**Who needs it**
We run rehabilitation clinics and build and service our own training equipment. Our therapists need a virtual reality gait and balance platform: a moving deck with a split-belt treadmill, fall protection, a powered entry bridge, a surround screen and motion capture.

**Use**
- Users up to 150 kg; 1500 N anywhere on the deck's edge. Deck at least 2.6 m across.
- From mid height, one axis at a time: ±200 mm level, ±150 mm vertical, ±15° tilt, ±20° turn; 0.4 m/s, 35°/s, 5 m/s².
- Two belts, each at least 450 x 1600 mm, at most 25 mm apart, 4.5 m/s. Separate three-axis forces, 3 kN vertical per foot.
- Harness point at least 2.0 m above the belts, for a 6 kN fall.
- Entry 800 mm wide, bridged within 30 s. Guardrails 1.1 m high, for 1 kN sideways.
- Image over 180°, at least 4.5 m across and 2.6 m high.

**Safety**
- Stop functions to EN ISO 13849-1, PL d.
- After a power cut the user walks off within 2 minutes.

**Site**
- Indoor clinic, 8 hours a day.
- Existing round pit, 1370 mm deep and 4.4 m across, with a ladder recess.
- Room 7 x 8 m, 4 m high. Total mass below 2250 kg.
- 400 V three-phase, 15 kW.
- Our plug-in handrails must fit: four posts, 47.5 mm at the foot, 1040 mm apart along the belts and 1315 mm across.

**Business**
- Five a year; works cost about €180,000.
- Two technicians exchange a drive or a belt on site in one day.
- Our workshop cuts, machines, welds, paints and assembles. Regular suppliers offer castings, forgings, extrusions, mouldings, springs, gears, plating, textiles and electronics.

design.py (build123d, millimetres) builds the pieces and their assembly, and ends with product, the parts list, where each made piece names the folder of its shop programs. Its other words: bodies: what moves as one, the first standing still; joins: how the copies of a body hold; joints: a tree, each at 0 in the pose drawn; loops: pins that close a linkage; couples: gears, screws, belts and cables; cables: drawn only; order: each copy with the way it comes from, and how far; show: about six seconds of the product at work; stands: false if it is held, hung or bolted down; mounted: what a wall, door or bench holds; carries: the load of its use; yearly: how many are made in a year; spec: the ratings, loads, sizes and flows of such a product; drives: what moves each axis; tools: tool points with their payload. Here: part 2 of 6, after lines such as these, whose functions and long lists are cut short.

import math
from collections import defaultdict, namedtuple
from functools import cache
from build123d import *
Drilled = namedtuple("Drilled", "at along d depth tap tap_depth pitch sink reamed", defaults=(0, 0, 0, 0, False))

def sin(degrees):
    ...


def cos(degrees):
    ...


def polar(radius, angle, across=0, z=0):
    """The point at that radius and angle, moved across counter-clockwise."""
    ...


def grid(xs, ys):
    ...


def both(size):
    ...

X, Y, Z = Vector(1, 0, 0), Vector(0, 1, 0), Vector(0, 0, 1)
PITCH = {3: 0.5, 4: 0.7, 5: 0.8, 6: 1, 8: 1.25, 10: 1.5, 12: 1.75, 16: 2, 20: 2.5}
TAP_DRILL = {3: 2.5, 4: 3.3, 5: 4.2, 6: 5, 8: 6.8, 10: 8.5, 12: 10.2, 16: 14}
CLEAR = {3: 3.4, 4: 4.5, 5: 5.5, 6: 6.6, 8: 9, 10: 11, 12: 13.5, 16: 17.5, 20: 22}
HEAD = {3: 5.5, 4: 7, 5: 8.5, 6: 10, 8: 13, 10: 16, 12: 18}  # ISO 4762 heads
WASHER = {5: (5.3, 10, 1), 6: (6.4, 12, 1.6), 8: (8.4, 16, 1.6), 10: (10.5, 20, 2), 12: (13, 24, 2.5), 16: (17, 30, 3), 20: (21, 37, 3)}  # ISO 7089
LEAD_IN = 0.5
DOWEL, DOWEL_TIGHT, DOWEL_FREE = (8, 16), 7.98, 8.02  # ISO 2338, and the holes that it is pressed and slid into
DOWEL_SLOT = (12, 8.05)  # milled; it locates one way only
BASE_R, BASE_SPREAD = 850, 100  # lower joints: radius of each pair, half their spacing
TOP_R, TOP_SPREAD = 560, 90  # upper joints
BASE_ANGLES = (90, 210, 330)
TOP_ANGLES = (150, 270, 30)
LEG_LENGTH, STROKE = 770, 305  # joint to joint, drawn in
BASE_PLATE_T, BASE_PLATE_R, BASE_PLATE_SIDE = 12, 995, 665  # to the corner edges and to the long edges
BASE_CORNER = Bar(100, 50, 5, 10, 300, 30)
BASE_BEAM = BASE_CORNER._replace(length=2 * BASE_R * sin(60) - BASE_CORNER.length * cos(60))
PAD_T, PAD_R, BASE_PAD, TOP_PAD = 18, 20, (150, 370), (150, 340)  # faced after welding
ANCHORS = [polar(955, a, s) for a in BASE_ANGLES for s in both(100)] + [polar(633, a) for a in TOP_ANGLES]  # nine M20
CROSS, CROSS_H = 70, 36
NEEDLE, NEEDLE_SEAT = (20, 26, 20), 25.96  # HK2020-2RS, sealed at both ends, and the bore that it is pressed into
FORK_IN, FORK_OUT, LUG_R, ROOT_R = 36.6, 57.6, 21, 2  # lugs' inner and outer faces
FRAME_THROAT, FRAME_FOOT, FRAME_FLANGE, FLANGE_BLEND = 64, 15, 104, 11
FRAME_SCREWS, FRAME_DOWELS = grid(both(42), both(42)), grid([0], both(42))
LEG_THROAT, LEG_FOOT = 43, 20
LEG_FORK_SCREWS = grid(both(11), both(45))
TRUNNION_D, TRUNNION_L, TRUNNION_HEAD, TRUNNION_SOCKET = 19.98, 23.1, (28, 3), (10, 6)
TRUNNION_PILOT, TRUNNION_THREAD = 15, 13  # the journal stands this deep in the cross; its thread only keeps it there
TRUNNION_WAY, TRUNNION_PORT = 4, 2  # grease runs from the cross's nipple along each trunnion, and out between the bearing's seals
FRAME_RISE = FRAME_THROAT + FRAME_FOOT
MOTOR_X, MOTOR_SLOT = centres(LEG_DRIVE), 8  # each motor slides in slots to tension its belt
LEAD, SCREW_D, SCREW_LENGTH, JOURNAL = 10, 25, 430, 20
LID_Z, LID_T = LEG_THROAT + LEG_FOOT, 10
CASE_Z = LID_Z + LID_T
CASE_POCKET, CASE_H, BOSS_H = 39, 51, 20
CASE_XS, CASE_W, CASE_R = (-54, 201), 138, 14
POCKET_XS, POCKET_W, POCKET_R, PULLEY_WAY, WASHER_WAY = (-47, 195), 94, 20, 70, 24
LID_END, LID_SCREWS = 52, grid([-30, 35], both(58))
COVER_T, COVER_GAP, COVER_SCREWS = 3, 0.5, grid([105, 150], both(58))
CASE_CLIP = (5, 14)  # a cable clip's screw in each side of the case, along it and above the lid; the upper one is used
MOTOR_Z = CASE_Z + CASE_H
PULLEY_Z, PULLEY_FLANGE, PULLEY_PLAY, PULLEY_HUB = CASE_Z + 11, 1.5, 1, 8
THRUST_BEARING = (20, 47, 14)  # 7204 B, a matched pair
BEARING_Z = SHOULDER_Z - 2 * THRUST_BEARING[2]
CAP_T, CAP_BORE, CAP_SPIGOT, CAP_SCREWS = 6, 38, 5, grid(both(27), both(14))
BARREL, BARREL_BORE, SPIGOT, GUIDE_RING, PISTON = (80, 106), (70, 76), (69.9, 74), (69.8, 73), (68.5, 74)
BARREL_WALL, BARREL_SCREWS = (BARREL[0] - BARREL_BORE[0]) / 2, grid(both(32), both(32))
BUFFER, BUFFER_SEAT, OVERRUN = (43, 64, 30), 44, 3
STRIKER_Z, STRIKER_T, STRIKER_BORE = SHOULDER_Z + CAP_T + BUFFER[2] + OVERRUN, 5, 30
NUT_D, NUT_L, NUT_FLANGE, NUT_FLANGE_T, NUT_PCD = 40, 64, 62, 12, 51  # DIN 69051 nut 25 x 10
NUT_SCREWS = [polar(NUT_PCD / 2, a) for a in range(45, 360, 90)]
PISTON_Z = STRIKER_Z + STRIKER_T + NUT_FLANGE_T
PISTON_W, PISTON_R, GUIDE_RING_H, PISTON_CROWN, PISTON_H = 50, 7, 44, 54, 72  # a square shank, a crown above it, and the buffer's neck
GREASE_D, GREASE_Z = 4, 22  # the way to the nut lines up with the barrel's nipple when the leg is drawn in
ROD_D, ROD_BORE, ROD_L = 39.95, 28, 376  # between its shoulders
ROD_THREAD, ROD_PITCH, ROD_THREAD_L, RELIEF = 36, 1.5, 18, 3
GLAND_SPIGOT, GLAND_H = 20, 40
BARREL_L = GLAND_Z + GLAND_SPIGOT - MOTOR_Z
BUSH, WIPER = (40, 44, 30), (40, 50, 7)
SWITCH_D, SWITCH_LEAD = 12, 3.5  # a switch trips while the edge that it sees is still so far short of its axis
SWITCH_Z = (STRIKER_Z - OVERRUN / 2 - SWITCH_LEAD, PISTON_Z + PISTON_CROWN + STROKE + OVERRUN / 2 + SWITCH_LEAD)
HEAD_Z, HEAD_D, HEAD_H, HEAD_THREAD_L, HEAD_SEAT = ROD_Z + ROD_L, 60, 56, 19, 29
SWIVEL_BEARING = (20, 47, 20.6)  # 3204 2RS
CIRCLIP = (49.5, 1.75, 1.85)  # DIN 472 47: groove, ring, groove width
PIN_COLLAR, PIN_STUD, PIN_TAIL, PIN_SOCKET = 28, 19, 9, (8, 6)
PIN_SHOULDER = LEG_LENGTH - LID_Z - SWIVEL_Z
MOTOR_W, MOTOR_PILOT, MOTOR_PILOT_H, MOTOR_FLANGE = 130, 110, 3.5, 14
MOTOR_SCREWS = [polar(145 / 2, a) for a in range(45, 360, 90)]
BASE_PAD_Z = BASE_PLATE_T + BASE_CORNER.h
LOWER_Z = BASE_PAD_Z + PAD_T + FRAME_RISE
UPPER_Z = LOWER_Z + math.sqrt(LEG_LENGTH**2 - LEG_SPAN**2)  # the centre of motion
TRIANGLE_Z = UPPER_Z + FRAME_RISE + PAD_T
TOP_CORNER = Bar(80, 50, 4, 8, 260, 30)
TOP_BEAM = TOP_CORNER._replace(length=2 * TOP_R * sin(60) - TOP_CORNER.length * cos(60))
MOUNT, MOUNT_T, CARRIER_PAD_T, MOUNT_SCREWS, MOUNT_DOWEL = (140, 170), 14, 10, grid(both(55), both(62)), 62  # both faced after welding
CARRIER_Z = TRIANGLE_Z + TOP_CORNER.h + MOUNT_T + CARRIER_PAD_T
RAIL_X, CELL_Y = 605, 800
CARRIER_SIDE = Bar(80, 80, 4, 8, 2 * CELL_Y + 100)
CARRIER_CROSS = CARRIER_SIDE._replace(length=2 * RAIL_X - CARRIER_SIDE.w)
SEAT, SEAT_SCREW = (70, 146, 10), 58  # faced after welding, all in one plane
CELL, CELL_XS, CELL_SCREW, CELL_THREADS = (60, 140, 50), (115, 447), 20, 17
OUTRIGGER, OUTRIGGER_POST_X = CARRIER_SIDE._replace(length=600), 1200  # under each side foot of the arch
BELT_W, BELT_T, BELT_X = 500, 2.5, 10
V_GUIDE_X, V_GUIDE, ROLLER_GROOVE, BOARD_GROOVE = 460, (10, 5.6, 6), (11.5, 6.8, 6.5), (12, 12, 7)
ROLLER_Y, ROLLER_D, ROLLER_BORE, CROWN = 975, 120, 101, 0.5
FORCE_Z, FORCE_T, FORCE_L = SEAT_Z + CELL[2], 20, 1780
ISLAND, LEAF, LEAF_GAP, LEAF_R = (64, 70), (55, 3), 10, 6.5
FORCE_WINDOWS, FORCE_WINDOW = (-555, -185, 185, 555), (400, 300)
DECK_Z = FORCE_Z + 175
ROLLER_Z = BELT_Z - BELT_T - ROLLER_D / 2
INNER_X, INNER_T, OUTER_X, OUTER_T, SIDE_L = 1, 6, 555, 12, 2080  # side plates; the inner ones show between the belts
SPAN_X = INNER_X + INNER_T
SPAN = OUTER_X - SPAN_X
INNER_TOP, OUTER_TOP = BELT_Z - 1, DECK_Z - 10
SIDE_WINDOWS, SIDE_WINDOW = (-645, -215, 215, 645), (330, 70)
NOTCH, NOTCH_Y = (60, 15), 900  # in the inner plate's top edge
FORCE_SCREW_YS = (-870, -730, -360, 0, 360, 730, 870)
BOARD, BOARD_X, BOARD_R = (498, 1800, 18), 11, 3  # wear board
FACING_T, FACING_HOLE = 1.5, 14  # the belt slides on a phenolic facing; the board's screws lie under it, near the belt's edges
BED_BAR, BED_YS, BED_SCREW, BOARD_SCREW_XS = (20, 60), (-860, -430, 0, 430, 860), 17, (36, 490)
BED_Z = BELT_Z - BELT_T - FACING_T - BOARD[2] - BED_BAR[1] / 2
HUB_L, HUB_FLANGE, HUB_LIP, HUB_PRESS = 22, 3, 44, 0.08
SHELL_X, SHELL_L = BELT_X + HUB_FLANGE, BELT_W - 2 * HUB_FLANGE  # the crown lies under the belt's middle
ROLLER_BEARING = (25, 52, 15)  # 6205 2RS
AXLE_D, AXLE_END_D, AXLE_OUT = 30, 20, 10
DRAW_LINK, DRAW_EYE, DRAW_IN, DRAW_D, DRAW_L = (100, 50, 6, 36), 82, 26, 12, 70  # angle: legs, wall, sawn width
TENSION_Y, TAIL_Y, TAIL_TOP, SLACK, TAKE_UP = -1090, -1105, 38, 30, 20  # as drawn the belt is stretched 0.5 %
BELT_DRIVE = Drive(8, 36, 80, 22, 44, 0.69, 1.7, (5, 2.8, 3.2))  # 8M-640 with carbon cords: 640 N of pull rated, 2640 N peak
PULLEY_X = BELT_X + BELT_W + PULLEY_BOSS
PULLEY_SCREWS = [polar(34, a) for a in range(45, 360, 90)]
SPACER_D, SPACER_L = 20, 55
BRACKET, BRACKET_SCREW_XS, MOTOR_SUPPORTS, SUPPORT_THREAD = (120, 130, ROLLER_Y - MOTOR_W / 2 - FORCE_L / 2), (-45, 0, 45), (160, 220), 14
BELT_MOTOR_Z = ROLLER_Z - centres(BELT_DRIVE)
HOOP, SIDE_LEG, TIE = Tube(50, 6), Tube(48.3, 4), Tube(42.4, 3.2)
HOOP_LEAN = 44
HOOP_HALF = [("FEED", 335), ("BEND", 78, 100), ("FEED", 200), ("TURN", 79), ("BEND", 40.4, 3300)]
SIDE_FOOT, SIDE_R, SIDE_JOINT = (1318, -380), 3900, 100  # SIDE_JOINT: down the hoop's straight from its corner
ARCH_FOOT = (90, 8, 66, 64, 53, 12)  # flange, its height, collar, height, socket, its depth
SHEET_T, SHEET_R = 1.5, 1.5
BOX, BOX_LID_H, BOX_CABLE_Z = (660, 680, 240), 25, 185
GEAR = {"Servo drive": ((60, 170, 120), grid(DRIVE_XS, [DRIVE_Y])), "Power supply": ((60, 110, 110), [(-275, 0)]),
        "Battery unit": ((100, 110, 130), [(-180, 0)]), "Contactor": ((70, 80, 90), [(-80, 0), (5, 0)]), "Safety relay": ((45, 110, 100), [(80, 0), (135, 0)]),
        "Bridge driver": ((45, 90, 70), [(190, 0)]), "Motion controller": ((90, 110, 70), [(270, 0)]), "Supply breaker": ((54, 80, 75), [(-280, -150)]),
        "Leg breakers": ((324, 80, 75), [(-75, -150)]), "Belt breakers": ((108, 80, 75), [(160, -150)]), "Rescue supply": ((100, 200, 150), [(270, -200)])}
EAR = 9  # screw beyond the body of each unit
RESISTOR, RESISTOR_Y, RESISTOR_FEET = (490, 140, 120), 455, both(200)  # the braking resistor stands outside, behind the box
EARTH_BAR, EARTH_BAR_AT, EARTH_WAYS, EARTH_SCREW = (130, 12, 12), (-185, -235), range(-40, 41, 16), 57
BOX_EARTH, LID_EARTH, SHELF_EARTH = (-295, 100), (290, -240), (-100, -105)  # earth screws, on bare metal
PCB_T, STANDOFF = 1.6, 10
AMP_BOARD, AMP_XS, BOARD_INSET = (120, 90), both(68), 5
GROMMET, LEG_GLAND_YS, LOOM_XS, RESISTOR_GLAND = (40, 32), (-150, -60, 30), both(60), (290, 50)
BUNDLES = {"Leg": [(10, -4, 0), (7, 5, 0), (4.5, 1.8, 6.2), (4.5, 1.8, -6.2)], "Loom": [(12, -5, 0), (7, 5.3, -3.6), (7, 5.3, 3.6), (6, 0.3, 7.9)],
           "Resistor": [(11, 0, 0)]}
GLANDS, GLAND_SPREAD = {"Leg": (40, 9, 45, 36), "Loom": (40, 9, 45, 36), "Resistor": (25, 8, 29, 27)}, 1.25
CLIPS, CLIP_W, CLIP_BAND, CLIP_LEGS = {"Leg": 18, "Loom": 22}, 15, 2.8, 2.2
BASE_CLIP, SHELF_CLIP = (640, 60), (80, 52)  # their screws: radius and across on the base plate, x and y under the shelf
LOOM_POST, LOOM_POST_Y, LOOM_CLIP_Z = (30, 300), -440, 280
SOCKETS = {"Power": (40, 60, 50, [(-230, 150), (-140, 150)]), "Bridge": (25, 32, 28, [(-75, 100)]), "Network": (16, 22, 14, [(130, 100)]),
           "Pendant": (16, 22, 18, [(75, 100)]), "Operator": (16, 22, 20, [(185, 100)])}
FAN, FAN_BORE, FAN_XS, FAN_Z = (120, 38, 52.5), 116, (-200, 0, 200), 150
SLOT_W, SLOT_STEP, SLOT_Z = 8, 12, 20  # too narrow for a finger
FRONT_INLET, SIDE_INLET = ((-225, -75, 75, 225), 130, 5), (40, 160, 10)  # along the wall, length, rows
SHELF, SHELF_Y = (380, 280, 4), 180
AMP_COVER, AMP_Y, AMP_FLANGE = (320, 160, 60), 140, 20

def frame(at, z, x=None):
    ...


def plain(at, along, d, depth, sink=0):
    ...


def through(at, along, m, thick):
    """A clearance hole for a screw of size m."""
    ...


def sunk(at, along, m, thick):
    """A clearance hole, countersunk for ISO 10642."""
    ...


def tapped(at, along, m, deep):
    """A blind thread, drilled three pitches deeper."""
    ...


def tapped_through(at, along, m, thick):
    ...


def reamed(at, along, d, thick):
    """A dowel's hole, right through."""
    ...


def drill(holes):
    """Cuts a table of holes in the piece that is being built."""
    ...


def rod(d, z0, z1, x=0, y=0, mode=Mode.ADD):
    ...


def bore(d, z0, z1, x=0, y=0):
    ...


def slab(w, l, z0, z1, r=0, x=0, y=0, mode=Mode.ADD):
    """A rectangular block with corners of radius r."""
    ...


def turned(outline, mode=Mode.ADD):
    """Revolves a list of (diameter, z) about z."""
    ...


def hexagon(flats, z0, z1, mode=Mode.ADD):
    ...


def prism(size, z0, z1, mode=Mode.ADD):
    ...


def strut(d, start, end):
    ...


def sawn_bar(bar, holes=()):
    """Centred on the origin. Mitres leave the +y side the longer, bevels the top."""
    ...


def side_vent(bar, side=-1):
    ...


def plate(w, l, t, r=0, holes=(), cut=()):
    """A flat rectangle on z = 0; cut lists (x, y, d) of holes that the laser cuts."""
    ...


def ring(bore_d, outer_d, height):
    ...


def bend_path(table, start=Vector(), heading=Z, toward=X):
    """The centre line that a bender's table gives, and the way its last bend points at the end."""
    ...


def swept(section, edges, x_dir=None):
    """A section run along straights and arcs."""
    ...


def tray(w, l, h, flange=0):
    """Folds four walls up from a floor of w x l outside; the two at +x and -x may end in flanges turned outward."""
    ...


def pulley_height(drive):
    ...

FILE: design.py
def make_load_cell():
    w, l, h = CELL
    with BuildPart() as cell:
        slab(w, l, 0, 22, 8)
        rod(w - 4, 22, h - 14)
        slab(w, w + 4, h - 14, h, 8)
        add(strut(12, (w / 2 - 1, 0, 11), (w / 2 + 10, 0, 11)))  # cable outlet
        for y in both(SEAT_SCREW):
            bore(10, 0, CELL_THREADS, 0, y)
        for y in both(CELL_SCREW):
            bore(10, h - CELL_THREADS, h, 0, y)
        bore(DOWEL_FREE, 0, 10)
        bore(DOWEL_TIGHT, h - 10, h)
    return cell.part


def make_walking_belt():
    """Endless about z, with its guide strip inside."""
    (wide, narrow, high), at = V_GUIDE, V_GUIDE_X - BELT_X
    strip = [(0, at - wide / 2), (high, at - narrow / 2), (high, at + narrow / 2), (0, at + wide / 2)]
    section = Face(Wire.make_polygon([(-BELT_T, 0), (0, 0), *strip, (0, BELT_W), (-BELT_T, BELT_W)]))
    loop = swept(section, bend_path([("FEED", 2 * ROLLER_Y), ("BEND", 180, ROLLER_D / 2)] * 2, (-ROLLER_Y, -ROLLER_D / 2, 0), X, Y)[0], Y)
    with BuildPart() as belt:
        add(loop)
    return belt.part


def make_cable_gland(kind):
    """Its hexagon bears on z = 0; the dome nut squeezes the seal on the cables."""
    d, length, flats, high = GLANDS[kind]
    with BuildPart() as gland:
        turned([(0, -length), (d, -length), (d, 0.3 * high), (flats - 2, 0.3 * high), (flats - 2, 0.8 * high), (0.75 * flats, high), (0, high)])
        hexagon(flats, 0, 0.24 * high)
        hexagon(flats, 0.3 * high, 0.64 * high)
        for cable_d, x, y in BUNDLES[kind]:
            bore(cable_d, -length, high, GLAND_SPREAD * x, GLAND_SPREAD * y)
    return gland.part


def clip_middle(kind):
    """Where the bundle lies in a P-clip: the loop leaves room for the screw's head."""
    r = CLIPS[kind] / 2 + CLIP_BAND
    return Vector(r + HEAD[6] / 2 + 0.5, 0, r)


def make_clip(kind):
    """Its screw stands on the z axis, and the cables run along y."""
    middle = clip_middle(kind)
    with BuildPart() as clip:
        rod(CLIP_W, 0, CLIP_LEGS)
        slab(middle.X, CLIP_W, 0, CLIP_LEGS, x=middle.X / 2)
        with BuildSketch(Plane.XZ):
            with Locations((middle.X, middle.Z)):
                Circle(middle.Z)
                Circle(CLIPS[kind] / 2, mode=Mode.SUBTRACT)
        extrude(amount=CLIP_W / 2, both=True)
        bore(WASHER[6][0], 0, CLIP_LEGS)
    return clip.part


def make_grommet():
    """For a 1.5 sheet that lies on z = 0."""
    hole, d = GROMMET
    with BuildPart() as grommet:
        turned([(d, -3), (hole, -3), (hole + 4, -0.5), (hole + 4, 0), (hole, 0), (hole, SHEET_T), (hole + 7, SHEET_T), (hole + 7, SHEET_T + 3), (d, SHEET_T + 3)])
    return grommet.part


def make_standoff():
    with BuildPart() as post:
        with BuildSketch():
            RegularPolygon(2.75, 6, major_radius=False, rotation=30)
        extrude(amount=STANDOFF)
        turned([(0, 0), (5.6, 0), (6.5, 0.45), (6.5, STANDOFF - 0.45), (5.6, STANDOFF), (0, STANDOFF)], Mode.INTERSECT)
        turned([(0, -6), (2.4, -6), (3, -5.7), (3, -0.75), (2.35, -0.75), (2.35, 0), (0, 0)])
        bore(3, STANDOFF - 6, STANDOFF)
    return post.part


def make_stud(d, length):
    """Threaded rod, from z = 0 down."""
    with BuildPart() as stud:
        rod(d, -length, 0)
    return stud.part


def make_panel_unit(size):
    """A drive, supply, relay, breaker or controller: a case with a terminal step on top and an ear at each end."""
    w, l, h = size
    with BuildPart() as unit:
        slab(w, l, 0, h - 12, 3)
        slab(w - 16, l - 30, h - 12, h)
        slab(min(w, 30), l + 4 * EAR, 0, 3, 4)
        for y in both(l / 2 + EAR):
            bore(CLEAR[5], 0, 3, 0, y)
    return unit.part


def make_braking_resistor():
    """Two wire-wound elements in a slotted cage, on two straps."""
    w, l, h = RESISTOR
    with BuildPart() as cage:
        slab(w, l, 3, h, 4)
        with Locations((0, 0, h)):
            with GridLocations(20, 0, 21, 1):
                Box(SLOT_W, l - 30, 6, mode=Mode.SUBTRACT)
        for x in RESISTOR_FEET:
            slab(30, l + 4 * EAR, 0, 3, 4, x)
            for y in both(l / 2 + EAR):
                bore(CLEAR[5], 0, 3, x, y)
    return cage.part


def make_earth_bar():
    with BuildPart() as bar:
        slab(*EARTH_BAR[:2], 0, EARTH_BAR[2])
        for x in both(EARTH_SCREW):
            bore(CLEAR[5], 0, EARTH_BAR[2], x)
        for x in EARTH_WAYS:
            bore(6, 4, EARTH_BAR[2], x)
    return bar.part


def make_socket(thread, flange, reach):
    """A panel socket; its flange bears on z = 0."""
    with BuildPart() as socket:
        turned([(0, -16), (thread, -16), (thread, 0), (flange, 0), (flange, 4), (thread, 4), (thread, reach), (thread - 5, reach), (thread - 5, 6), (0, 6)])
    return socket.part


def make_fan():
    w, t, pitch = FAN
    with BuildPart() as fan:
        slab(w, w, 0, t, 6)
        bore(FAN_BORE, 0, t)
        rod(42, 0, t - 2)
        with PolarLocations(0, 4, 45):
            Box(w / 2, 5, 3, align=(Align.MIN, Align.CENTER, Align.MIN))
        with Locations(*[Rot(0, 0, 360 * k / 7) * Pos(37, 0, t / 2) * Rot(45, 0, 0) for k in range(7)]):
            Box(38, 26, 1.5)
        for x, y in grid(both(pitch), both(pitch)):
            bore(3.7, 0, t, x, y)
    return fan.part


# ---------------------------------------------------------------- base frame

BOX_Z = BASE_PLATE_T + SHEET_T
UNIT_SCREWS = [(x, y + s) for size, spots in GEAR.values() for x, y in spots for s in both(size[1] / 2 + EAR)]
EARTH_BAR_SCREWS = [(EARTH_BAR_AT[0] + x, EARTH_BAR_AT[1]) for x in both(EARTH_SCREW)]


def board_holes(size, at=(0, 0)):
    return [(at[0] + x, at[1] + y) for x, y in grid(both(size[0] / 2 - BOARD_INSET), both(size[1] / 2 - BOARD_INSET))]


RESISTOR_SCREWS = grid(RESISTOR_FEET, [RESISTOR_Y + y for y in both(RESISTOR[1] / 2 + EAR)])
BASE_CLIPS = [frame(polar(BASE_CLIP[0], a, s * BASE_CLIP[1], BASE_PLATE_T), Z, polar(-s, a + 90)) for a in BASE_ANGLES for s in (1, -1)]
BASE_PLATE_HOLES = [tapped_through((x, y, BASE_PLATE_T), -Z, 5, BASE_PLATE_T) for x, y in UNIT_SCREWS + EARTH_BAR_SCREWS + RESISTOR_SCREWS]
BASE_PLATE_HOLES += [tapped_through(place.position, -Z, 6, BASE_PLATE_T) for place in BASE_CLIPS]
LOOM_POST_HOLES = [tapped_through((LOOM_POST[0] / 2, 0, LOOM_CLIP_Z), -X, 6, LOOM_POST[0])]
POST_CLIPS = {s: frame((s * LOOM_POST[0] / 2, LOOM_POST_Y, BASE_PLATE_T + LOOM_CLIP_Z), X * s, -Y) for s in both(1)}


def make_base_plate():
    half = (BASE_PLATE_SIDE - BASE_PLATE_R * cos(60)) / sin(60)
    with BuildPart() as part:
        with BuildSketch() as outline:
            Polygon(*[polar(BASE_PLATE_R, a, s) for a in BASE_ANGLES for s in both(half)], align=None)
            fillet(outline.vertices(), 40)
            with Locations(*ANCHORS):
                Circle(CLEAR[20] / 2, mode=Mode.SUBTRACT)
        extrude(amount=BASE_PLATE_T)
        drill(BASE_PLATE_HOLES)
    return part.part


def make_base_beam():
    return sawn_bar(BASE_BEAM, side_vent(BASE_BEAM))


def make_base_corner():
    return sawn_bar(BASE_CORNER)


def make_loom_post():
    side, high = LOOM_POST
    return plate(side, side, high, holes=LOOM_POST_HOLES)


def leg_frame(k):
    """Leg k: origin at its lower joint, z along it, x level and away from its neighbour."""
    corner, side = BASE_ANGLES[k // 2], 1 - 2 * (k % 2)
    lower = polar(BASE_R, corner, side * BASE_SPREAD, LOWER_Z)
    upper = polar(TOP_R, corner + side * 60, -side * TOP_SPREAD, UPPER_Z)
    return Plane(lower, x_dir=(upper - lower).cross(Z) * side, z_dir=upper - lower)


LEGS = [leg_frame(k) for k in range(6)]
LOWER_FORKS = [frame(leg.origin, Z, leg.x_dir) for leg in LEGS]
UPPER_FORKS = [frame(leg.origin + leg.z_dir * LEG_LENGTH, -Z, leg.x_dir) for leg in LEGS]
BASE_PADS = [Rot(0, 0, a) * Pos(BASE_R, 0, BASE_PAD_Z) for a in BASE_ANGLES]
TOP_PADS = [Rot(0, 0, a) * Pos(TOP_R, 0, TRIANGLE_Z) * Rot(180, 0, 0) for a in TOP_ANGLES]


def pad_holes(pad, forks):
    def spots(pattern):
        return [(pad.inverse() * fork * Pos(x, y, -FRAME_RISE)).position for fork in forks for x, y in pattern]

    return [tapped_through(p, -Z, 10, PAD_T) for p in spots(FRAME_SCREWS)] + [reamed(p, -Z, DOWEL_TIGHT, PAD_T) for p in spots(FRAME_DOWELS)]


BASE_PAD_HOLES = pad_holes(BASE_PADS[0], LOWER_FORKS[:2])
TOP_PAD_HOLES = pad_holes(TOP_PADS[0], [UPPER_FORKS[0], UPPER_FORKS[3]])


def make_base_pad():
    return plate(*BASE_PAD, PAD_T, PAD_R, BASE_PAD_HOLES)


def make_top_pad():
    return plate(*TOP_PAD, PAD_T, PAD_R, TOP_PAD_HOLES)


def wall_plane(angle, size=BOX):
    """The outer face of the wall that looks that way."""
    return Plane(polar(size[angle % 180 // 90] / 2, angle), x_dir=polar(1, angle + 90), z_dir=polar(1, angle))


# Round holes in the drive box's walls: (the way the wall looks, along it, height, diameter)
GLAND_SPOTS = {"Leg": [(a, y * s, BOX_CABLE_Z) for a, s in ((0, 1), (180, -1)) for y in LEG_GLAND_YS], "Loom": [(270, x, BOX_CABLE_Z) for x in LOOM_XS],
               "Resistor": [(90, x, RESISTOR_GLAND[1]) for x in both(RESISTOR_GLAND[0])]}
CABLE_HOLES = {kind: [(*spot, GLANDS[kind][0] + 0.4) for spot in spots] for kind, spots in GLAND_SPOTS.items()}
SOCKET_HOLES = {kind: [(270, x, z, d + 0.4) for x, z in spots] for kind, (d, _, _, spots) in SOCKETS.items()}
BOX_EARTH_HOLE = (270, *BOX_EARTH, CLEAR[5])
FAN_SCREWS = [(90, at + x, FAN_Z + z, 5.5) for at in FAN_XS for x, z in grid(both(FAN[2]), both(FAN[2]))]
LID_FIXINGS = [(a, x, BOX[2] - 9, 3.3) for a in (90, 270) for x in both(280)]
BOX_WALL_HOLES = sum([*CABLE_HOLES.values(), *SOCKET_HOLES.values()], []) + FAN_SCREWS + LID_FIXINGS + [BOX_EARTH_HOLE]
# Air slots: (wall, along it, height, length). Each fan's grille fills its bore.
BOX_SLOTS = [(90, x, FAN_Z + k * SLOT_STEP, round(math.sqrt(FAN_BORE**2 - (2 * k * SLOT_STEP) ** 2))) for x in FAN_XS for k in range(-4, 5)]
BOX_SLOTS += [(270, x, SLOT_Z + k * SLOT_STEP, FRONT_INLET[1]) for x in FRONT_INLET[0] for k in range(FRONT_INLET[2])]
BOX_SLOTS += [(a, s * SIDE_INLET[0], SLOT_Z + k * SLOT_STEP, SIDE_INLET[1]) for a, s in ((0, 1), (180, -1)) for k in range(SIDE_INLET[2])]
BOX_FLOOR_HOLES = [(x, y, CLEAR[5]) for x, y in UNIT_SCREWS + EARTH_BAR_SCREWS]
BOX_LID = (BOX[0] + 2 * SHEET_T + 1, BOX[1] + 2 * SHEET_T, BOX_LID_H)
BOX_LID_HOLES = [(a, x, 9 + 2 * SHEET_T, 4.5) for a, x, _, _ in LID_FIXINGS]
LID_EARTH_HOLE = (*LID_EARTH, CLEAR[5])


def folded_box(size, wall_holes, floor_holes=(), slots=(), flange=0, flange_holes=()):
    with BuildPart() as box:
        tray(*size, flange)
        for angle in (0, 90, 180, 270):
            spots = [h[1:] for h in wall_holes if h[0] == angle]
            if spots or any(s[0] == angle for s in slots):
                with BuildSketch(wall_plane(angle, size)):
                    for x, z, d in spots:
                        with Locations((x, z)):
                            Circle(d / 2)
                    for x, z, length in (s[1:] for s in slots if s[0] == angle):
                        with Locations((x, z)):
                            SlotOverall(length, SLOT_W)
                extrude(amount=-SHEET_T, mode=Mode.SUBTRACT)
        for x, y, d in floor_holes:
            bore(d, 0, SHEET_T, x, y)
        for x, y, d in flange_holes:
            bore(d, size[2] - SHEET_T, size[2], x, y)
    return box.part


def make_drive_box():
    return folded_box(BOX, BOX_WALL_HOLES, BOX_FLOOR_HOLES, BOX_SLOTS)


def make_drive_box_lid():
    return folded_box(BOX_LID, BOX_LID_HOLES, [LID_EARTH_HOLE])


def make_amplifier_board():
    return plate(*AMP_BOARD, PCB_T, cut=[(x, y, 3.2) for x, y in board_holes(AMP_BOARD)])


# ---------------------------------------------------------------- cardan joints and legs

FRAME_FORK_HOLES = [through((x, y, -FRAME_THROAT), -Z, 10, FRAME_FOOT) for x, y in FRAME_SCREWS]
FRAME_FORK_DOWELS = [reamed((x, y, -FRAME_THROAT), -Z, DOWEL_FREE, FRAME_FOOT) for x, y in FRAME_DOWELS]
LEG_FORK_HOLES = [tapped((x, y, LID_Z), -Z, 8, 18) for x, y in LEG_FORK_SCREWS] + [tapped_through((0, 0, LID_Z), -Z, 16, LEG_FOOT)]
CROSS_WAYS = (X, Y, -X, -Y)
CROSS_HOLES = [Drilled(way * (CROSS / 2 - TRUNNION_PILOT), -way, TAP_DRILL[12], CROSS / 2 - TRUNNION_PILOT, 12, TRUNNION_THREAD + 1, PITCH[12]) for way in CROSS_WAYS]
CROSS_NIPPLE = [tapped((0, 0, -CROSS_H / 2), Z, 6, 11)]  # on the side away from the leg; it opens into the four trunnions' holes
PORT_Z, TRUNNION_TIP = FORK_OUT - LEAD_IN - NEEDLE[2] / 2 - CROSS / 2, -TRUNNION_PILOT - TRUNNION_THREAD
TRUNNION_HOLES = [plain((0, 0, TRUNNION_TIP), Z, TRUNNION_WAY, PORT_Z + 1 - TRUNNION_TIP), plain((0, TRUNNION_D / 2, PORT_Z), -Y, TRUNNION_PORT, TRUNNION_D / 2)]


def needle_seats(axis):
    """The bore through both lugs, with a lead-in at each outer face."""
    d, out = NEEDLE_SEAT, FORK_OUT
    outline = [(0, -out), (d / 2 + LEAD_IN, -out), (d / 2, LEAD_IN - out), (d / 2, out - LEAD_IN), (d / 2 + LEAD_IN, out), (0, out)]
    revolve(Face(Wire.make_polygon([Z * r + axis.direction * s for r, s in outline])), axis, mode=Mode.SUBTRACT)


def frame_fork_side():
    with BuildSketch(Plane.YZ) as side:
        with Locations((0, -FRAME_RISE)):
            Rectangle(FRAME_FLANGE, FRAME_FOOT, align=(Align.CENTER, Align.MIN))
            Rectangle(2 * LUG_R, FRAME_RISE, align=(Align.CENTER, Align.MIN))
        fillet([v for v in side.vertices() if abs(abs(v.X) - LUG_R) < 0.1 and abs(v.Y + FRAME_THROAT) < 0.1], FLANGE_BLEND)
        Circle(LUG_R)
    return side.sketch


def leg_fork_side():
    with BuildSketch(Plane.XZ) as side:
        Rectangle(2 * LUG_R, LID_Z, align=(Align.CENTER, Align.MIN))
        Circle(LUG_R)
    return side.sketch


def make_frame_fork():
    """Trunnions along x through the origin, the flange below."""
    side = frame_fork_side()
    with BuildPart() as fork:
        extrude(side, FORK_OUT, both=True)
        with BuildSketch(Plane.XZ):
            RectangleRounded(2 * FORK_IN, 2 * FRAME_THROAT, ROOT_R)
        extrude(amount=FRAME_FLANGE, both=True, mode=Mode.SUBTRACT)
        needle_seats(Axis.X)
        drill(FRAME_FORK_HOLES + FRAME_FORK_DOWELS)
    return fork.part


def make_leg_fork():
    """Trunnions along y through the origin, the foot above."""
    side = leg_fork_side()
    with BuildPart() as fork:
        extrude(side, FORK_OUT, both=True)
        with BuildSketch(Plane.YZ):
            RectangleRounded(2 * FORK_IN, 2 * LEG_THROAT, ROOT_R)
        extrude(amount=2 * LUG_R, both=True, mode=Mode.SUBTRACT)
        needle_seats(Axis.Y)
        drill(LEG_FORK_HOLES)
    return fork.part


def make_cross():
    d, floor, face = NEEDLE[0], CROSS / 2 - TRUNNION_PILOT, CROSS / 2
    seat = [(0, floor), (d / 2, floor), (d / 2, face - LEAD_IN), (d / 2 + LEAD_IN, face), (0, face)]
    with BuildPart() as cross:
        slab(CROSS, CROSS, -CROSS_H / 2, CROSS_H / 2)
        for way in CROSS_WAYS:
            revolve(Face(Wire.make_polygon([Z * r + way * s for r, s in seat])), Axis((0, 0, 0), way), mode=Mode.SUBTRACT)
        drill(CROSS_HOLES + CROSS_NIPPLE)
    return cross.part


def thread_end(d, pitch, length):
    """Outline of a male thread from its tip at -length up to a shoulder on z = 0, with chamfer and relief."""
    core = d - 1.5 * pitch
    return [(core, -length), (d, (d - core) / 2 - length), (d, -RELIEF), (core, -RELIEF), (core, 0)]


def make_trunnion():
    """The cross's face lies at z = 0. The journal goes on into its seat, bottoms there, and is set with threadlocker."""
    (head, high), top = TRUNNION_HEAD, TRUNNION_L + TRUNNION_HEAD[1]
    tail = [(d, z - TRUNNION_PILOT) for d, z in [(0, -TRUNNION_THREAD), *thread_end(12, PITCH[12], TRUNNION_THREAD), (TRUNNION_D - 1, 0), (TRUNNION_D, 0.5)]]
    with BuildPart() as pin:
        turned([*tail, (TRUNNION_D, TRUNNION_L - 1), (TRUNNION_D - 1, TRUNNION_L - 1), (TRUNNION_D - 1, TRUNNION_L),
                (head, TRUNNION_L), (head, top - 1), (head - 2, top), (0, top)])
        hex_socket(TRUNNION_SOCKET, top)
        drill(TRUNNION_HOLES)
    return pin.part


def hex_socket(socket, top):
    flats, deep = socket
    hexagon(flats, top - deep, top, Mode.SUBTRACT)
    bore(flats, top - deep - 1, top)


CASE_LID_HOLES = [sunk((x, y, LID_T), -Z, 8, LID_T) for x, y in LEG_FORK_SCREWS]


def oblong(xs, w, r, y=0):
    """A rounded rectangle from one x to another."""
    with BuildSketch(mode=Mode.PRIVATE) as outline:
        with Locations((sum(xs) / 2, y)):
            RectangleRounded(xs[1] - xs[0], w, r)
    return outline.sketch


def motor_slot(w, x=0, y=0):
    """Lets something w wide slide with the motor."""
    with BuildSketch(mode=Mode.PRIVATE) as outline:
        with Locations((MOTOR_X + x, y)):
            SlotCenterToCenter(MOTOR_SLOT, w)
    return outline.sketch


def case_outline():
    return oblong(CASE_XS, CASE_W, CASE_R)


def make_case_lid():
    outline = case_outline()
    with BuildPart() as lid:
        extrude(outline, LID_T, dir=Z)
        split(bisect_by=Plane.YZ.offset(LID_END), keep=Keep.BOTTOM)
        for x, y in LID_SCREWS:
            bore(CLEAR[8], 0, LID_T, x, y)
        drill(CASE_LID_HOLES)
    return lid.part


def make_belt_cover():
    outline = case_outline()
    with BuildPart() as cover:
        extrude(outline, COVER_T, dir=Z)
        split(bisect_by=Plane.YZ.offset(LID_END + COVER_GAP), keep=Keep.TOP)
        for x, y in COVER_SCREWS:
            bore(CLEAR[5], 0, COVER_T, x, y)
    return cover.part


CASE_TOP_HOLES = [tapped((x, y, CASE_H + BOSS_H), -Z, 5, 12) for x, y in CAP_SCREWS]
CASE_BOTTOM_HOLES = [tapped((x, y, 0), Z, 8, 18) for x, y in LID_SCREWS] + [tapped((x, y, 0), Z, 5, 12) for x, y in COVER_SCREWS]
CASE_CLIP_HOLES = [tapped((CASE_CLIP[0], s * CASE_W / 2, CASE_CLIP[1]), -Y * s, 6, 12) for s in both(1)]
CASE_BARREL_HOLES = [sunk((x, y, CASE_POCKET), Z, 8, CASE_H - CASE_POCKET) for x, y in BARREL_SCREWS]
PILOT_FLOOR = CASE_H - MOTOR_PILOT_H - 0.5

def make_belt_case():
    """Lid and cover close the belt's pocket at z = 0; the boss takes the thrust bearings and pilots the barrel.
    The motor's pilot slides in a long recess, and its screws are reached inside the pocket, where the belt's tension is felt."""
    top, seat = CASE_H + BOSS_H, THRUST_BEARING[1]
    with BuildPart() as case:
        extrude(case_outline(), CASE_H, dir=Z)
        prism(SPIGOT, CASE_H, top)
        extrude(oblong(POCKET_XS, POCKET_W, POCKET_R), CASE_POCKET, mode=Mode.SUBTRACT)
        turned([(0, 0), (seat - 7, 0), (seat - 7, BEARING_Z - CASE_Z), (seat, BEARING_Z - CASE_Z), (seat, top - LEAD_IN), (seat + 2 * LEAD_IN, top), (0, top)], Mode.SUBTRACT)
        extrude(motor_slot(MOTOR_PILOT).translate(Z * PILOT_FLOOR), CASE_H - PILOT_FLOOR, mode=Mode.SUBTRACT)
        extrude(motor_slot(PULLEY_WAY), CASE_H, mode=Mode.SUBTRACT)
        for p in MOTOR_SCREWS:
            extrude(motor_slot(WASHER_WAY, p.X, p.Y), CASE_POCKET, mode=Mode.SUBTRACT)
            extrude(motor_slot(CLEAR[8], p.X, p.Y), CASE_H, mode=Mode.SUBTRACT)
        drill(CASE_TOP_HOLES + CASE_BOTTOM_HOLES + CASE_BARREL_HOLES + CASE_CLIP_HOLES)
    return case.part


BEARING_CAP_HOLES = [sunk((x, y, CAP_T), -Z, 5, CAP_T) for x, y in CAP_SCREWS]


def make_bearing_cap():
    """It bears on the outer rings only; the lower buffer grips its spigot."""
    with BuildPart() as cap:
        prism(PISTON, 0, CAP_T)
        rod(BUFFER_SEAT, CAP_T, CAP_T + CAP_SPIGOT)
        bore(CAP_BORE, 0, CAP_T + CAP_SPIGOT)
        drill(BEARING_CAP_HOLES)
    return cap.part


def make_buffer():
    return ring(*BUFFER)


NIPPLE_Z = PISTON_Z + GREASE_Z
BARREL_HOLES = [tapped((x, y, z), way, 8, 22) for z, way in ((0, Z), (BARREL_L, -Z)) for x, y in BARREL_SCREWS]
BARREL_HOLES += [Drilled(Vector(-BARREL[0] / 2, 0, z - MOTOR_Z), X, SWITCH_D - 1, BARREL_WALL + 6, SWITCH_D, BARREL_WALL + 3, 1) for z in SWITCH_Z]
BARREL_HOLES += [tapped_through((-BARREL[0] / 2, 0, NIPPLE_Z - MOTOR_Z), X, 6, BARREL_WALL)]


def make_barrel():
    """Seamless cylinder profile, drawn to size and hard anodised; its flats keep the piston from turning."""
    with BuildPart() as barrel:
        prism(BARREL, 0, BARREL_L)
        prism(BARREL_BORE, 0, BARREL_L, Mode.SUBTRACT)
        drill(BARREL_HOLES)
    return barrel.part


def grease_way(width):
    return [plain((-width / 2, 0, GREASE_Z), X, GREASE_D, 14)]


PISTON_HOLES = [tapped((p.X, p.Y, 0), Z, 6, 15) for p in NUT_SCREWS]
PISTON_BORE_END = NUT_L - NUT_FLANGE_T + 1
STRIKER_HOLES = [sunk((p.X, p.Y, 0), Z, 6, STRIKER_T) for p in NUT_SCREWS]
GUIDE_RING_BORE = (PISTON_W + 0.04, PISTON_W + 0.04, PISTON_R - 1)


def make_piston():
    """The nut's flange seats on z = 0."""
    with BuildPart() as piston:
        slab(PISTON_W, PISTON_W, 0, GUIDE_RING_H, PISTON_R)
        prism(PISTON, GUIDE_RING_H, PISTON_CROWN)
        rod(BUFFER_SEAT, PISTON_CROWN, PISTON_H)
        turned([(0, 0), (NUT_D + 2 * LEAD_IN, 0), (NUT_D, LEAD_IN), (NUT_D, PISTON_BORE_END), (ROD_THREAD, PISTON_BORE_END), (ROD_THREAD, PISTON_H),
                (0, PISTON_H)], Mode.SUBTRACT)
        drill(PISTON_HOLES + grease_way(PISTON_W))
    return piston.part


def make_guide_ring():
    """Runs on the barrel's four flats, which it is milled to suit, and lets the air past its corners."""
    w, l, r = GUIDE_RING_BORE
    with BuildPart() as guide:
        prism(GUIDE_RING, 0, GUIDE_RING_H)
        slab(w, l, 0, GUIDE_RING_H, r, mode=Mode.SUBTRACT)
        drill(grease_way(GUIDE_RING[0]))
    return guide.part


def make_striker():
    """Under the nut's flange; it meets the lower buffer."""
    with BuildPart() as striker:
        prism(PISTON, 0, STRIKER_T)
        bore(STRIKER_BORE, 0, STRIKER_T)
        drill(STRIKER_HOLES)
    return striker.part


def make_rod():
    """The lower shoulder lies on z = 0."""
    end = [*thread_end(ROD_THREAD, ROD_PITCH, ROD_THREAD_L), (ROD_D - 1, 0), (ROD_D, 1.5)]
    with BuildPart() as tube:
        turned([(ROD_BORE, -ROD_THREAD_L), *end, *[(d, ROD_L - z) for d, z in end[::-1]], (ROD_BORE, ROD_L + ROD_THREAD_L)])
    return tube.part


GLAND_HOLES = [through((x, y, GLAND_H), -Z, 8, GLAND_H - GLAND_SPIGOT) for x, y in BARREL_SCREWS]


def make_gland():
    with BuildPart() as gland:
        prism(SPIGOT, 0, GLAND_SPIGOT)
        prism(BARREL, GLAND_SPIGOT, GLAND_H)
        turned([(0, 0), (BUSH[1] + 2 * LEAD_IN, 0), (BUSH[1], LEAD_IN), (BUSH[1], BUSH[2]), (BUSH[0] + 1, BUSH[2]), (BUSH[0] + 1, GLAND_H - WIPER[2]),
                (WIPER[1], GLAND_H - WIPER[2]), (WIPER[1], GLAND_H - LEAD_IN), (WIPER[1] + 2 * LEAD_IN, GLAND_H), (0, GLAND_H)], Mode.SUBTRACT)
        drill(GLAND_HOLES)
    return gland.part


HEAD_GROOVE = HEAD_SEAT + SWIVEL_BEARING[2]
HEAD_HOLES = [plain(way * HEAD_D / 2 + Z * HEAD_THREAD_L / 2, -way, 6, 5) for way in (X, -X)]  # for a hook spanner


def make_rod_head():
    seat = SWIVEL_BEARING[1]
    with BuildPart() as head:
        turned([(ROD_THREAD, 0), (HEAD_D - 2, 0), (HEAD_D, 1), (HEAD_D, HEAD_H - 1), (HEAD_D - 2, HEAD_H), (seat + 2 * LEAD_IN, HEAD_H), (seat, HEAD_H - LEAD_IN),
                (seat, HEAD_GROOVE + CIRCLIP[2]), (CIRCLIP[0], HEAD_GROOVE + CIRCLIP[2]), (CIRCLIP[0], HEAD_GROOVE), (seat, HEAD_GROOVE),
                (seat, HEAD_SEAT), (seat - 7, HEAD_SEAT), (seat - 7, HEAD_THREAD_L), (ROD_THREAD, HEAD_THREAD_L)])
        drill(HEAD_HOLES)
    return head.part


def make_swivel_pin():
    """The bearing stands on z = 0; the locknut's thread lies below it, the stud for the fork above the collar."""
    top = PIN_SHOULDER + PIN_STUD
    stud = [(d, PIN_SHOULDER - z) for d, z in thread_end(16, 2, PIN_STUD)[::-1]]
    with BuildPart() as pin:
        turned([(0, -PIN_TAIL), (JOURNAL - 1.5, -PIN_TAIL), (JOURNAL, 0.75 - PIN_TAIL), (JOURNAL, SWIVEL_BEARING[2]), (PIN_COLLAR, SWIVEL_BEARING[2]),
                (PIN_COLLAR, PIN_SHOULDER), *stud, (0, top)])
        hex_socket(PIN_SOCKET, top)
    return pin.part


# ---------------------------------------------------------------- upper triangle and carrier

MOUNT_HOLES = [tapped_through((x, y, MOUNT_T), -Z, 12, MOUNT_T) for x, y in MOUNT_SCREWS] + [reamed((0, MOUNT_DOWEL, MOUNT_T), -Z, DOWEL_TIGHT, MOUNT_T)]
CARRIER_PAD_HOLES = [through((x, y, CARRIER_PAD_T), -Z, 12, CARRIER_PAD_T) for x, y in MOUNT_SCREWS]
CARRIER_PAD_HOLES += [reamed((0, MOUNT_DOWEL, CARRIER_PAD_T), -Z, DOWEL_FREE, CARRIER_PAD_T)]
SEAT_HOLES = [through((0, y, SEAT[2]), -Z, 10, SEAT[2]) for y in both(SEAT_SCREW)] + [reamed((0, 0, SEAT[2]), -Z, DOWEL_TIGHT, SEAT[2])]
AMP_BOARD_HOLES = [spot for x in AMP_XS for spot in board_holes(AMP_BOARD, (x, AMP_Y - SHELF_Y))]
AMP_COVER_HOLES = [(x, y, CLEAR[4]) for x, y in grid(both(AMP_COVER[0] / 2 + AMP_FLANGE - 7), both(55))]
AMP_GROMMETS = [(a, 0, 28, GROMMET[0]) for a in (0, 180, 270)]
SHELF_HOLES = [tapped_through((x, y, SHELF[2]), -Z, 3, SHELF[2]) for x, y in AMP_BOARD_HOLES]
SHELF_HOLES += [tapped_through((x, y + AMP_Y - SHELF_Y, SHELF[2]), -Z, 4, SHELF[2]) for x, y, _ in AMP_COVER_HOLES]
SHELF_HOLES += [tapped_through((*SHELF_EARTH, SHELF[2]), -Z, 5, SHELF[2])]
SHELF_HOLES += [tapped_through((x, SHELF_CLIP[1] - SHELF_Y, SHELF[2]), -Z, 6, SHELF[2]) for x in both(SHELF_CLIP[0])]
SHELF_CLIPS = {s: frame((s * SHELF_CLIP[0], SHELF_CLIP[1], CARRIER_Z - SHELF[2]), -Z, -X * s) for s in both(1)}


def make_triangle_beam():
    return sawn_bar(TOP_BEAM, side_vent(TOP_BEAM))


def make_triangle_corner():
    return sawn_bar(TOP_CORNER)


def make_triangle_mount():
    return plate(*MOUNT, MOUNT_T, 10, MOUNT_HOLES)


def make_carrier_pad():
    return plate(*MOUNT, CARRIER_PAD_T, 10, CARRIER_PAD_HOLES)


def make_carrier_side():
    return sawn_bar(CARRIER_SIDE)


def make_carrier_cross():
    return sawn_bar(CARRIER_CROSS, side_vent(CARRIER_CROSS))


def make_outrigger():
    return sawn_bar(OUTRIGGER)


def make_seat():
    return plate(*SEAT, 10, SEAT_HOLES)


def make_amplifier_shelf():
    return plate(*SHELF, 10, SHELF_HOLES)


def make_amplifier_cover():
    return folded_box(AMP_COVER, AMP_GROMMETS, flange=AMP_FLANGE, flange_holes=AMP_COVER_HOLES)



MIDDLE_X = SPAN_X + SPAN / 2
MOTOR_FACE_X = OUTER_X - SPACER_L
BRACKET_X = MOTOR_FACE_X - sum(MOTOR_SUPPORTS) / 2
FORCE_EDGE_HOLES = [tapped((x, y, FORCE_T / 2), X * (-1 if x > 0 else 1), 6, 17) for x, y in grid(both(SPAN / 2), FORCE_SCREW_YS)]
FORCE_EDGE_HOLES += [tapped((BRACKET_X + x - MIDDLE_X, FORCE_L / 2, FORCE_T / 2), -Y, 8, 18) for x in BRACKET_SCREW_XS]
CELL_SCREWS = [(x, y + s) for x, y in grid(CELL_XS, both(CELL_Y)) for s in both(CELL_SCREW)]
# Above and below the two inner cells: they set the gap between the halves. The plate has a hole for one and a slot for the other.
CELL_DOWELS = grid(CELL_XS[:1], both(CELL_Y))
FORCE_HOLES = [through((x - MIDDLE_X, y, FORCE_T), -Z, 10, FORCE_T) for x, y in CELL_SCREWS]
FORCE_HOLES += [reamed((CELL_XS[0] - MIDDLE_X, CELL_Y, FORCE_T), -Z, DOWEL_FREE, FORCE_T)]
FORCE_SLOT = (CELL_XS[0] - MIDDLE_X, -CELL_Y)
# The leaves stand between the windows beside each island and the gaps before and behind it.
LEAF_WINDOW, LEAF_SLOT = (LEAF[0], ISLAND[1] - 2 * LEAF[1]), (ISLAND[0] + 2 * LEAF[0], LEAF_GAP)
LEAF_WINDOWS = [(x - MIDDLE_X + s, -CELL_Y) for x in CELL_XS for s in both((ISLAND[0] + LEAF[0]) / 2)]
LEAF_SLOTS = [(x - MIDDLE_X, s - CELL_Y) for x in CELL_XS for s in both((ISLAND[1] + LEAF_GAP) / 2)]


def force_plate_blank():
    with BuildPart() as blank:
        with BuildSketch():
            Rectangle(SPAN, FORCE_L)
            with Locations(*[(0, y) for y in FORCE_WINDOWS]):
                RectangleRounded(*FORCE_WINDOW, 50, mode=Mode.SUBTRACT)
        extrude(amount=FORCE_T)
    return blank.part


def make_force_plate():
    blank = force_plate_blank()
    with BuildPart() as part:
        add(blank)
        with BuildSketch():
            with Locations(*LEAF_WINDOWS):
                RectangleRounded(*LEAF_WINDOW, LEAF_R)
            with Locations(*LEAF_SLOTS):
                SlotOverall(*LEAF_SLOT)
            with Locations(FORCE_SLOT):
                SlotOverall(*DOWEL_SLOT, rotation=90)
        extrude(amount=FORCE_T, mode=Mode.SUBTRACT)
        drill(FORCE_HOLES + FORCE_EDGE_HOLES)
    return part.part


# Side plates lie flat as they are cut: their x is the product's y, their y the height above the rollers' axes.
SIDE_BOTTOM, MOTOR_DROP = FORCE_Z - ROLLER_Z, BELT_MOTOR_Z - ROLLER_Z
SIDE_SCREWS = [(y, SIDE_BOTTOM + FORCE_T / 2) for y in FORCE_SCREW_YS] + [(y, BED_Z - ROLLER_Z + z) for y, z in grid(BED_YS, both(BED_SCREW))]
SIDE_SCREWS += grid([TENSION_Y], both(BED_SCREW))
INNER_PLATE_HOLES = [sunk((y, z, 0), Z, 6, INNER_T) for y, z in SIDE_SCREWS]
OUTER_PLATE_HOLES = [through((y, z, OUTER_T), -Z, 6, OUTER_T) for y, z in SIDE_SCREWS]


def side_outline(top, nose):
    """Both ends dip under the deck's panels; nose lists the corners at the drive roller's end."""
    dip, end = SIDE_L / 2 - 25, SIDE_L / 2 + 4
    with BuildSketch(mode=Mode.PRIVATE) as outline:
        Polygon((-dip, top), (-end, TAIL_TOP), (TAIL_Y, TAIL_TOP), (TAIL_Y, -TAIL_TOP), (-FORCE_L / 2, SIDE_BOTTOM), *nose, (end, TAIL_TOP), (dip, top), align=None)
        fillet(outline.vertices(), 10)
        with Locations(*[(y, -SIDE_WINDOW[1] / 2) for y in SIDE_WINDOWS]):
            RectangleRounded(*SIDE_WINDOW, 30, mode=Mode.SUBTRACT)
        with Locations((ROLLER_Y, 0)):
            Circle(AXLE_END_D / 2 + 0.1, mode=Mode.SUBTRACT)
    return outline.sketch


def make_inner_plate():
    """The inner draw link slides in its long window."""
    top, (length, _, _, wide) = INNER_TOP - ROLLER_Z, DRAW_LINK
    outline = side_outline(top, [(FORCE_L / 2, SIDE_BOTTOM), (SIDE_L / 2 + 4, -TAIL_TOP)])
    with BuildPart() as part:
        with BuildSketch():
            add(outline)
            with Locations((-ROLLER_Y - DRAW_EYE - TAKE_UP, 0)):
                Rectangle(TAKE_UP + length + SLACK, wide + 0.6, align=(Align.MIN, Align.CENTER), mode=Mode.SUBTRACT)
            with Locations(*[(y, top) for y in both(NOTCH_Y)]):
                RectangleRounded(NOTCH[0], 2 * NOTCH[1], 10, mode=Mode.SUBTRACT)
        extrude(amount=INNER_T)
        drill(INNER_PLATE_HOLES)
    return part.part


def make_outer_plate():
    """The idler's axle slides in one slot, the motor's screws in four."""
    low, start = MOTOR_DROP - MOTOR_W / 2 - 10, ROLLER_Y - MOTOR_W / 2 - 12
    outline = side_outline(OUTER_TOP - ROLLER_Z, [(start, SIDE_BOTTOM), (start, low), (SIDE_L / 2 + 4, low)])
    with BuildPart() as part:
        with BuildSketch():
            add(outline)
            with Locations((-ROLLER_Y + (SLACK - TAKE_UP) / 2, 0)):
                SlotCenterToCenter(SLACK + TAKE_UP, AXLE_END_D + 0.2, mode=Mode.SUBTRACT)
            with Locations(*[(ROLLER_Y + p.X, MOTOR_DROP + p.Y) for p in MOTOR_SCREWS]):
                SlotCenterToCenter(MOTOR_SLOT, CLEAR[8], rotation=90, mode=Mode.SUBTRACT)
        extrude(amount=OUTER_T)
        drill(OUTER_PLATE_HOLES)
    return part.part


BAR_END_HOLES = [tapped((x, 0, z), X * (-1 if x > 0 else 1), 6, 17) for x, z in grid(both(SPAN / 2), both(BED_SCREW))]
BED_BAR_HOLES = BAR_END_HOLES + [tapped((x - MIDDLE_X, 0, BED_BAR[1] / 2), -Z, 6, 15) for x in BOARD_SCREW_XS]
DRAW_XS = (INNER_X + DRAW_IN, OUTER_X - DRAW_IN)
TENSION_BAR_HOLES = BAR_END_HOLES + [through((x - MIDDLE_X, -BED_BAR[0] / 2, 0), Y, DRAW_D, BED_BAR[0]) for x in DRAW_XS]
DRAW_LINK_HOLES = [plain((0, DRAW_EYE, DRAW_LINK[2]), -Z, AXLE_END_D + 0.2, DRAW_LINK[2] + 2), tapped_through((0, 0, DRAW_IN), Y, DRAW_D, DRAW_LINK[2])]
BOARD_SCREWS = grid(BOARD_SCREW_XS, BED_YS[::2])
BOARD_MIDDLE = BOARD_X + BOARD[0] / 2
WEAR_BOARD_HOLES = [sunk((x - BOARD_MIDDLE, y, BOARD[2]), -Z, 6, BOARD[2]) for x, y in BOARD_SCREWS]


def cross_bar(holes):
    with BuildPart() as bar:
        Box(SPAN, *BED_BAR)
        drill(holes)
    return bar.part


def make_bed_bar():
    return cross_bar(BED_BAR_HOLES)


def make_tension_bar():
    return cross_bar(TENSION_BAR_HOLES)


def sawn_angle(w, h, t, length, holes):
    """Its corner lies on the x axis, w along y and h along z."""
    with BuildPart() as angle:
        with BuildSketch(Plane.YZ):
            Polygon((0, 0), (w, 0), (w, t), (t, t), (t, h), (0, h), align=None)
        extrude(amount=length / 2, both=True)
        drill(holes)
    return angle.part


def make_draw_link():
    return sawn_angle(*DRAW_LINK, DRAW_LINK_HOLES)


def make_wear_board():
    w, l, t = BOARD
    with BuildPart() as board:
        slab(w, l, 0, t, BOARD_R)
        slab(BOARD_GROOVE[0], l, t + FACING_T - BOARD_GROOVE[2], t, x=V_GUIDE_X - BOARD_MIDDLE, mode=Mode.SUBTRACT)
        drill(WEAR_BOARD_HOLES)
    return board.part


def facing(x0, x1):
    """Glued on the board between its edge and its groove; drawn about the board's middle."""
    with BuildPart() as sheet:
        slab(x1 - x0, BOARD[1], 0, FACING_T, BOARD_R, (x0 + x1) / 2 - BOARD_MIDDLE)
        for x, y in BOARD_SCREWS:
            if x0 < x < x1:
                bore(FACING_HOLE, 0, FACING_T, x - BOARD_MIDDLE, y)
    return sheet.part


def make_wide_facing():
    return facing(BOARD_X, V_GUIDE_X - BOARD_GROOVE[0] / 2)


def make_narrow_facing():
    return facing(V_GUIDE_X + BOARD_GROOVE[0] / 2, BOARD_X + BOARD[0])


def roller_groove():
    """Its four corners on the shell, as (diameter, z)."""
    (wide, narrow, deep), at = ROLLER_GROOVE, V_GUIDE_X - SHELL_X
    return [(ROLLER_D, at - wide / 2), (ROLLER_D - 2 * deep, at - narrow / 2), (ROLLER_D - 2 * deep, at + narrow / 2), (ROLLER_D, at + wide / 2)]


def make_roller_shell():
    """Crowned over its outer quarters, grooved for the belt's guide strip, and bored at each end for a hub."""
    seat, deep = ROLLER_BORE + 2, HUB_L - HUB_FLANGE + 1
    end = [(ROLLER_BORE, deep), (seat, deep), (seat, LEAD_IN), (seat + 2 * LEAD_IN, 0), (ROLLER_D - 2 * CROWN, 0), (ROLLER_D, SHELL_L / 4)]
    with BuildPart() as shell:
        turned([*end, *[(d, SHELL_L - z) for d, z in end[::-1]]])
        turned(roller_groove(), Mode.SUBTRACT)
    return shell.part


HUB_HOLES = [tapped((p.X, p.Y, 0), Z, 6, 13) for p in PULLEY_SCREWS]
HUB_SEAT_Z = HUB_L - ROLLER_BEARING[2]


def make_roller_hub():
    """Its outer face lies on z = 0."""
    press, seat = ROLLER_BORE + 2 + HUB_PRESS, ROLLER_BEARING[1]
    with BuildPart() as hub:
        turned([(HUB_LIP, 0), (ROLLER_D - 3, 0), (ROLLER_D - 3, HUB_FLANGE), (press, HUB_FLANGE), (press, HUB_L - 1), (press - 2, HUB_L),
                (seat + 2 * LEAD_IN, HUB_L), (seat, HUB_L - LEAD_IN), (seat, HUB_SEAT_Z), (HUB_LIP, HUB_SEAT_Z)])
        drill(HUB_HOLES)
    return hub.part


# Axles run along z, which is the product's x.
AXLE_SHOULDERS = (BELT_X + HUB_L, BELT_X + BELT_W - HUB_L)
IDLER_OUT = OUTER_T + 0.3  # the washer on the idler's end leaves it free to slide


def axle_end(tip, plate_face, shoulder):
    """From the tip to the bearing's shoulder; the bearing passes freely until it reaches its seat."""
    seat, way = ROLLER_BEARING[0], math.copysign(1, shoulder - tip)
    start = shoulder - way * (ROLLER_BEARING[2] + 1)
    return [(AXLE_END_D - 1, tip), (AXLE_END_D, tip + way * LEAD_IN), (AXLE_END_D, plate_face), (seat - 0.2, plate_face), (seat - 0.2, start - way),
            (seat, start), (seat, shoulder), (AXLE_D, shoulder)]


def axle_ends(outer_face, out):
    return axle_end(INNER_X, SPAN_X, AXLE_SHOULDERS[0]), axle_end(OUTER_X + out, outer_face, AXLE_SHOULDERS[1])


DRIVE_AXLE_ENDS, IDLER_AXLE_ENDS = axle_ends(OUTER_X, AXLE_OUT), axle_ends(OUTER_X - DRAW_LINK[2], IDLER_OUT)


def axle_thread(ends):
    return tapped((0, 0, ends[1][0][1]), -Z, 8, 20)


def axle(ends):
    with BuildPart() as part:
        turned([(0, INNER_X), *ends[0], *ends[1][::-1], (0, ends[1][0][1])])
        drill([axle_thread(ends)])
    return part.part


def make_drive_axle():
    return axle(DRIVE_AXLE_ENDS)


def make_idler_axle():
    return axle(IDLER_AXLE_ENDS)


MOTOR_PULLEY_Z = {"Leg": PULLEY_Z - MOTOR_Z, "Belt": MOTOR_FACE_X - PULLEY_X - pulley_height(BELT_DRIVE)}


def make_motor_spacer():
    return ring(CLEAR[8], SPACER_D, SPACER_L)


BRACKET_Z = FORCE_Z + FORCE_T - BRACKET[1] / 2
BRACKET_HOLES = [through((x, (BRACKET[1] - FORCE_T) / 2, BRACKET[2]), -Z, 8, BRACKET[2]) for x in BRACKET_SCREW_XS]
BRACKET_SLOTS = [(z - sum(MOTOR_SUPPORTS) / 2, BELT_MOTOR_Z - BRACKET_Z) for z in MOTOR_SUPPORTS]


def make_motor_bracket():
    """The motor's side lies on its upper face, and is bolted in the slots once the toothed belt is tensioned."""
    w, l, t = BRACKET
    with BuildPart() as bracket:
        with BuildSketch():
            Rectangle(w, l)
            with Locations(*BRACKET_SLOTS):
                SlotCenterToCenter(MOTOR_SLOT, CLEAR[8], rotation=90, mode=Mode.SUBTRACT)
        extrude(amount=t)
        drill(BRACKET_HOLES)
    return bracket.part


# ---------------------------------------------------------------- harness arch

HOOP_TOWARD = Vector(0, -sin(HOOP_LEAN), -cos(HOOP_LEAN))
ARCH_SEAT_Z = DECK_Z + ARCH_FOOT[3] - ARCH_FOOT[5]


def seat_lift(tube, way):
    """How far the middle of a leaning tube's end lies above its lowest edge."""
    return tube.d / 2 * math.hypot(way.X, way.Y)


def hoop_half():
    """The right half of the hoop's centre line, standing in its foot."""
    last = bend_path(HOOP_HALF, Vector(), X, HOOP_TOWARD)[0][-1]
    return bend_path(HOOP_HALF, Z * (ARCH_SEAT_Z + seat_lift(HOOP, last % 1) - (last @ 1).Z), X, HOOP_TOWARD)


HOOP_LINE, HOOP_END_TOWARD = hoop_half()
ARCH_TOP, HOOP_END = HOOP_LINE[0] @ 0, HOOP_LINE[-1] @ 1
ENTRY_FOOT = (round(HOOP_END.X), round(HOOP_END.Y))
HOOP_DOWN = HOOP_LINE[2] % 0
HOOP_OUT = (X - HOOP_DOWN * HOOP_DOWN.X).normalized()
SIDE_TOP = HOOP_LINE[2] @ 0 + HOOP_DOWN * SIDE_JOINT


def side_leg_bend():
    """Start, heading, toward and angle of the one arc from the right side foot to the hoop."""
    start = Vector(*SIDE_FOOT, ARCH_SEAT_Z)
    for _ in range(3):
        chord = SIDE_TOP - start
        half = math.degrees(math.asin(chord.length / 2 / SIDE_R))
        along, inward = chord.normalized(), chord.cross(chord.cross(Z)).normalized()
        heading = along * cos(half) - inward * sin(half)
        start = Vector(*SIDE_FOOT, ARCH_SEAT_Z + seat_lift(SIDE_LEG, heading))
    return start, heading, along * sin(half) + inward * cos(half), 2 * half


SIDE_START, SIDE_HEADING, SIDE_TOWARD, SIDE_BEND = side_leg_bend()
SIDE_TABLE = [("BEND", SIDE_BEND, SIDE_R)]
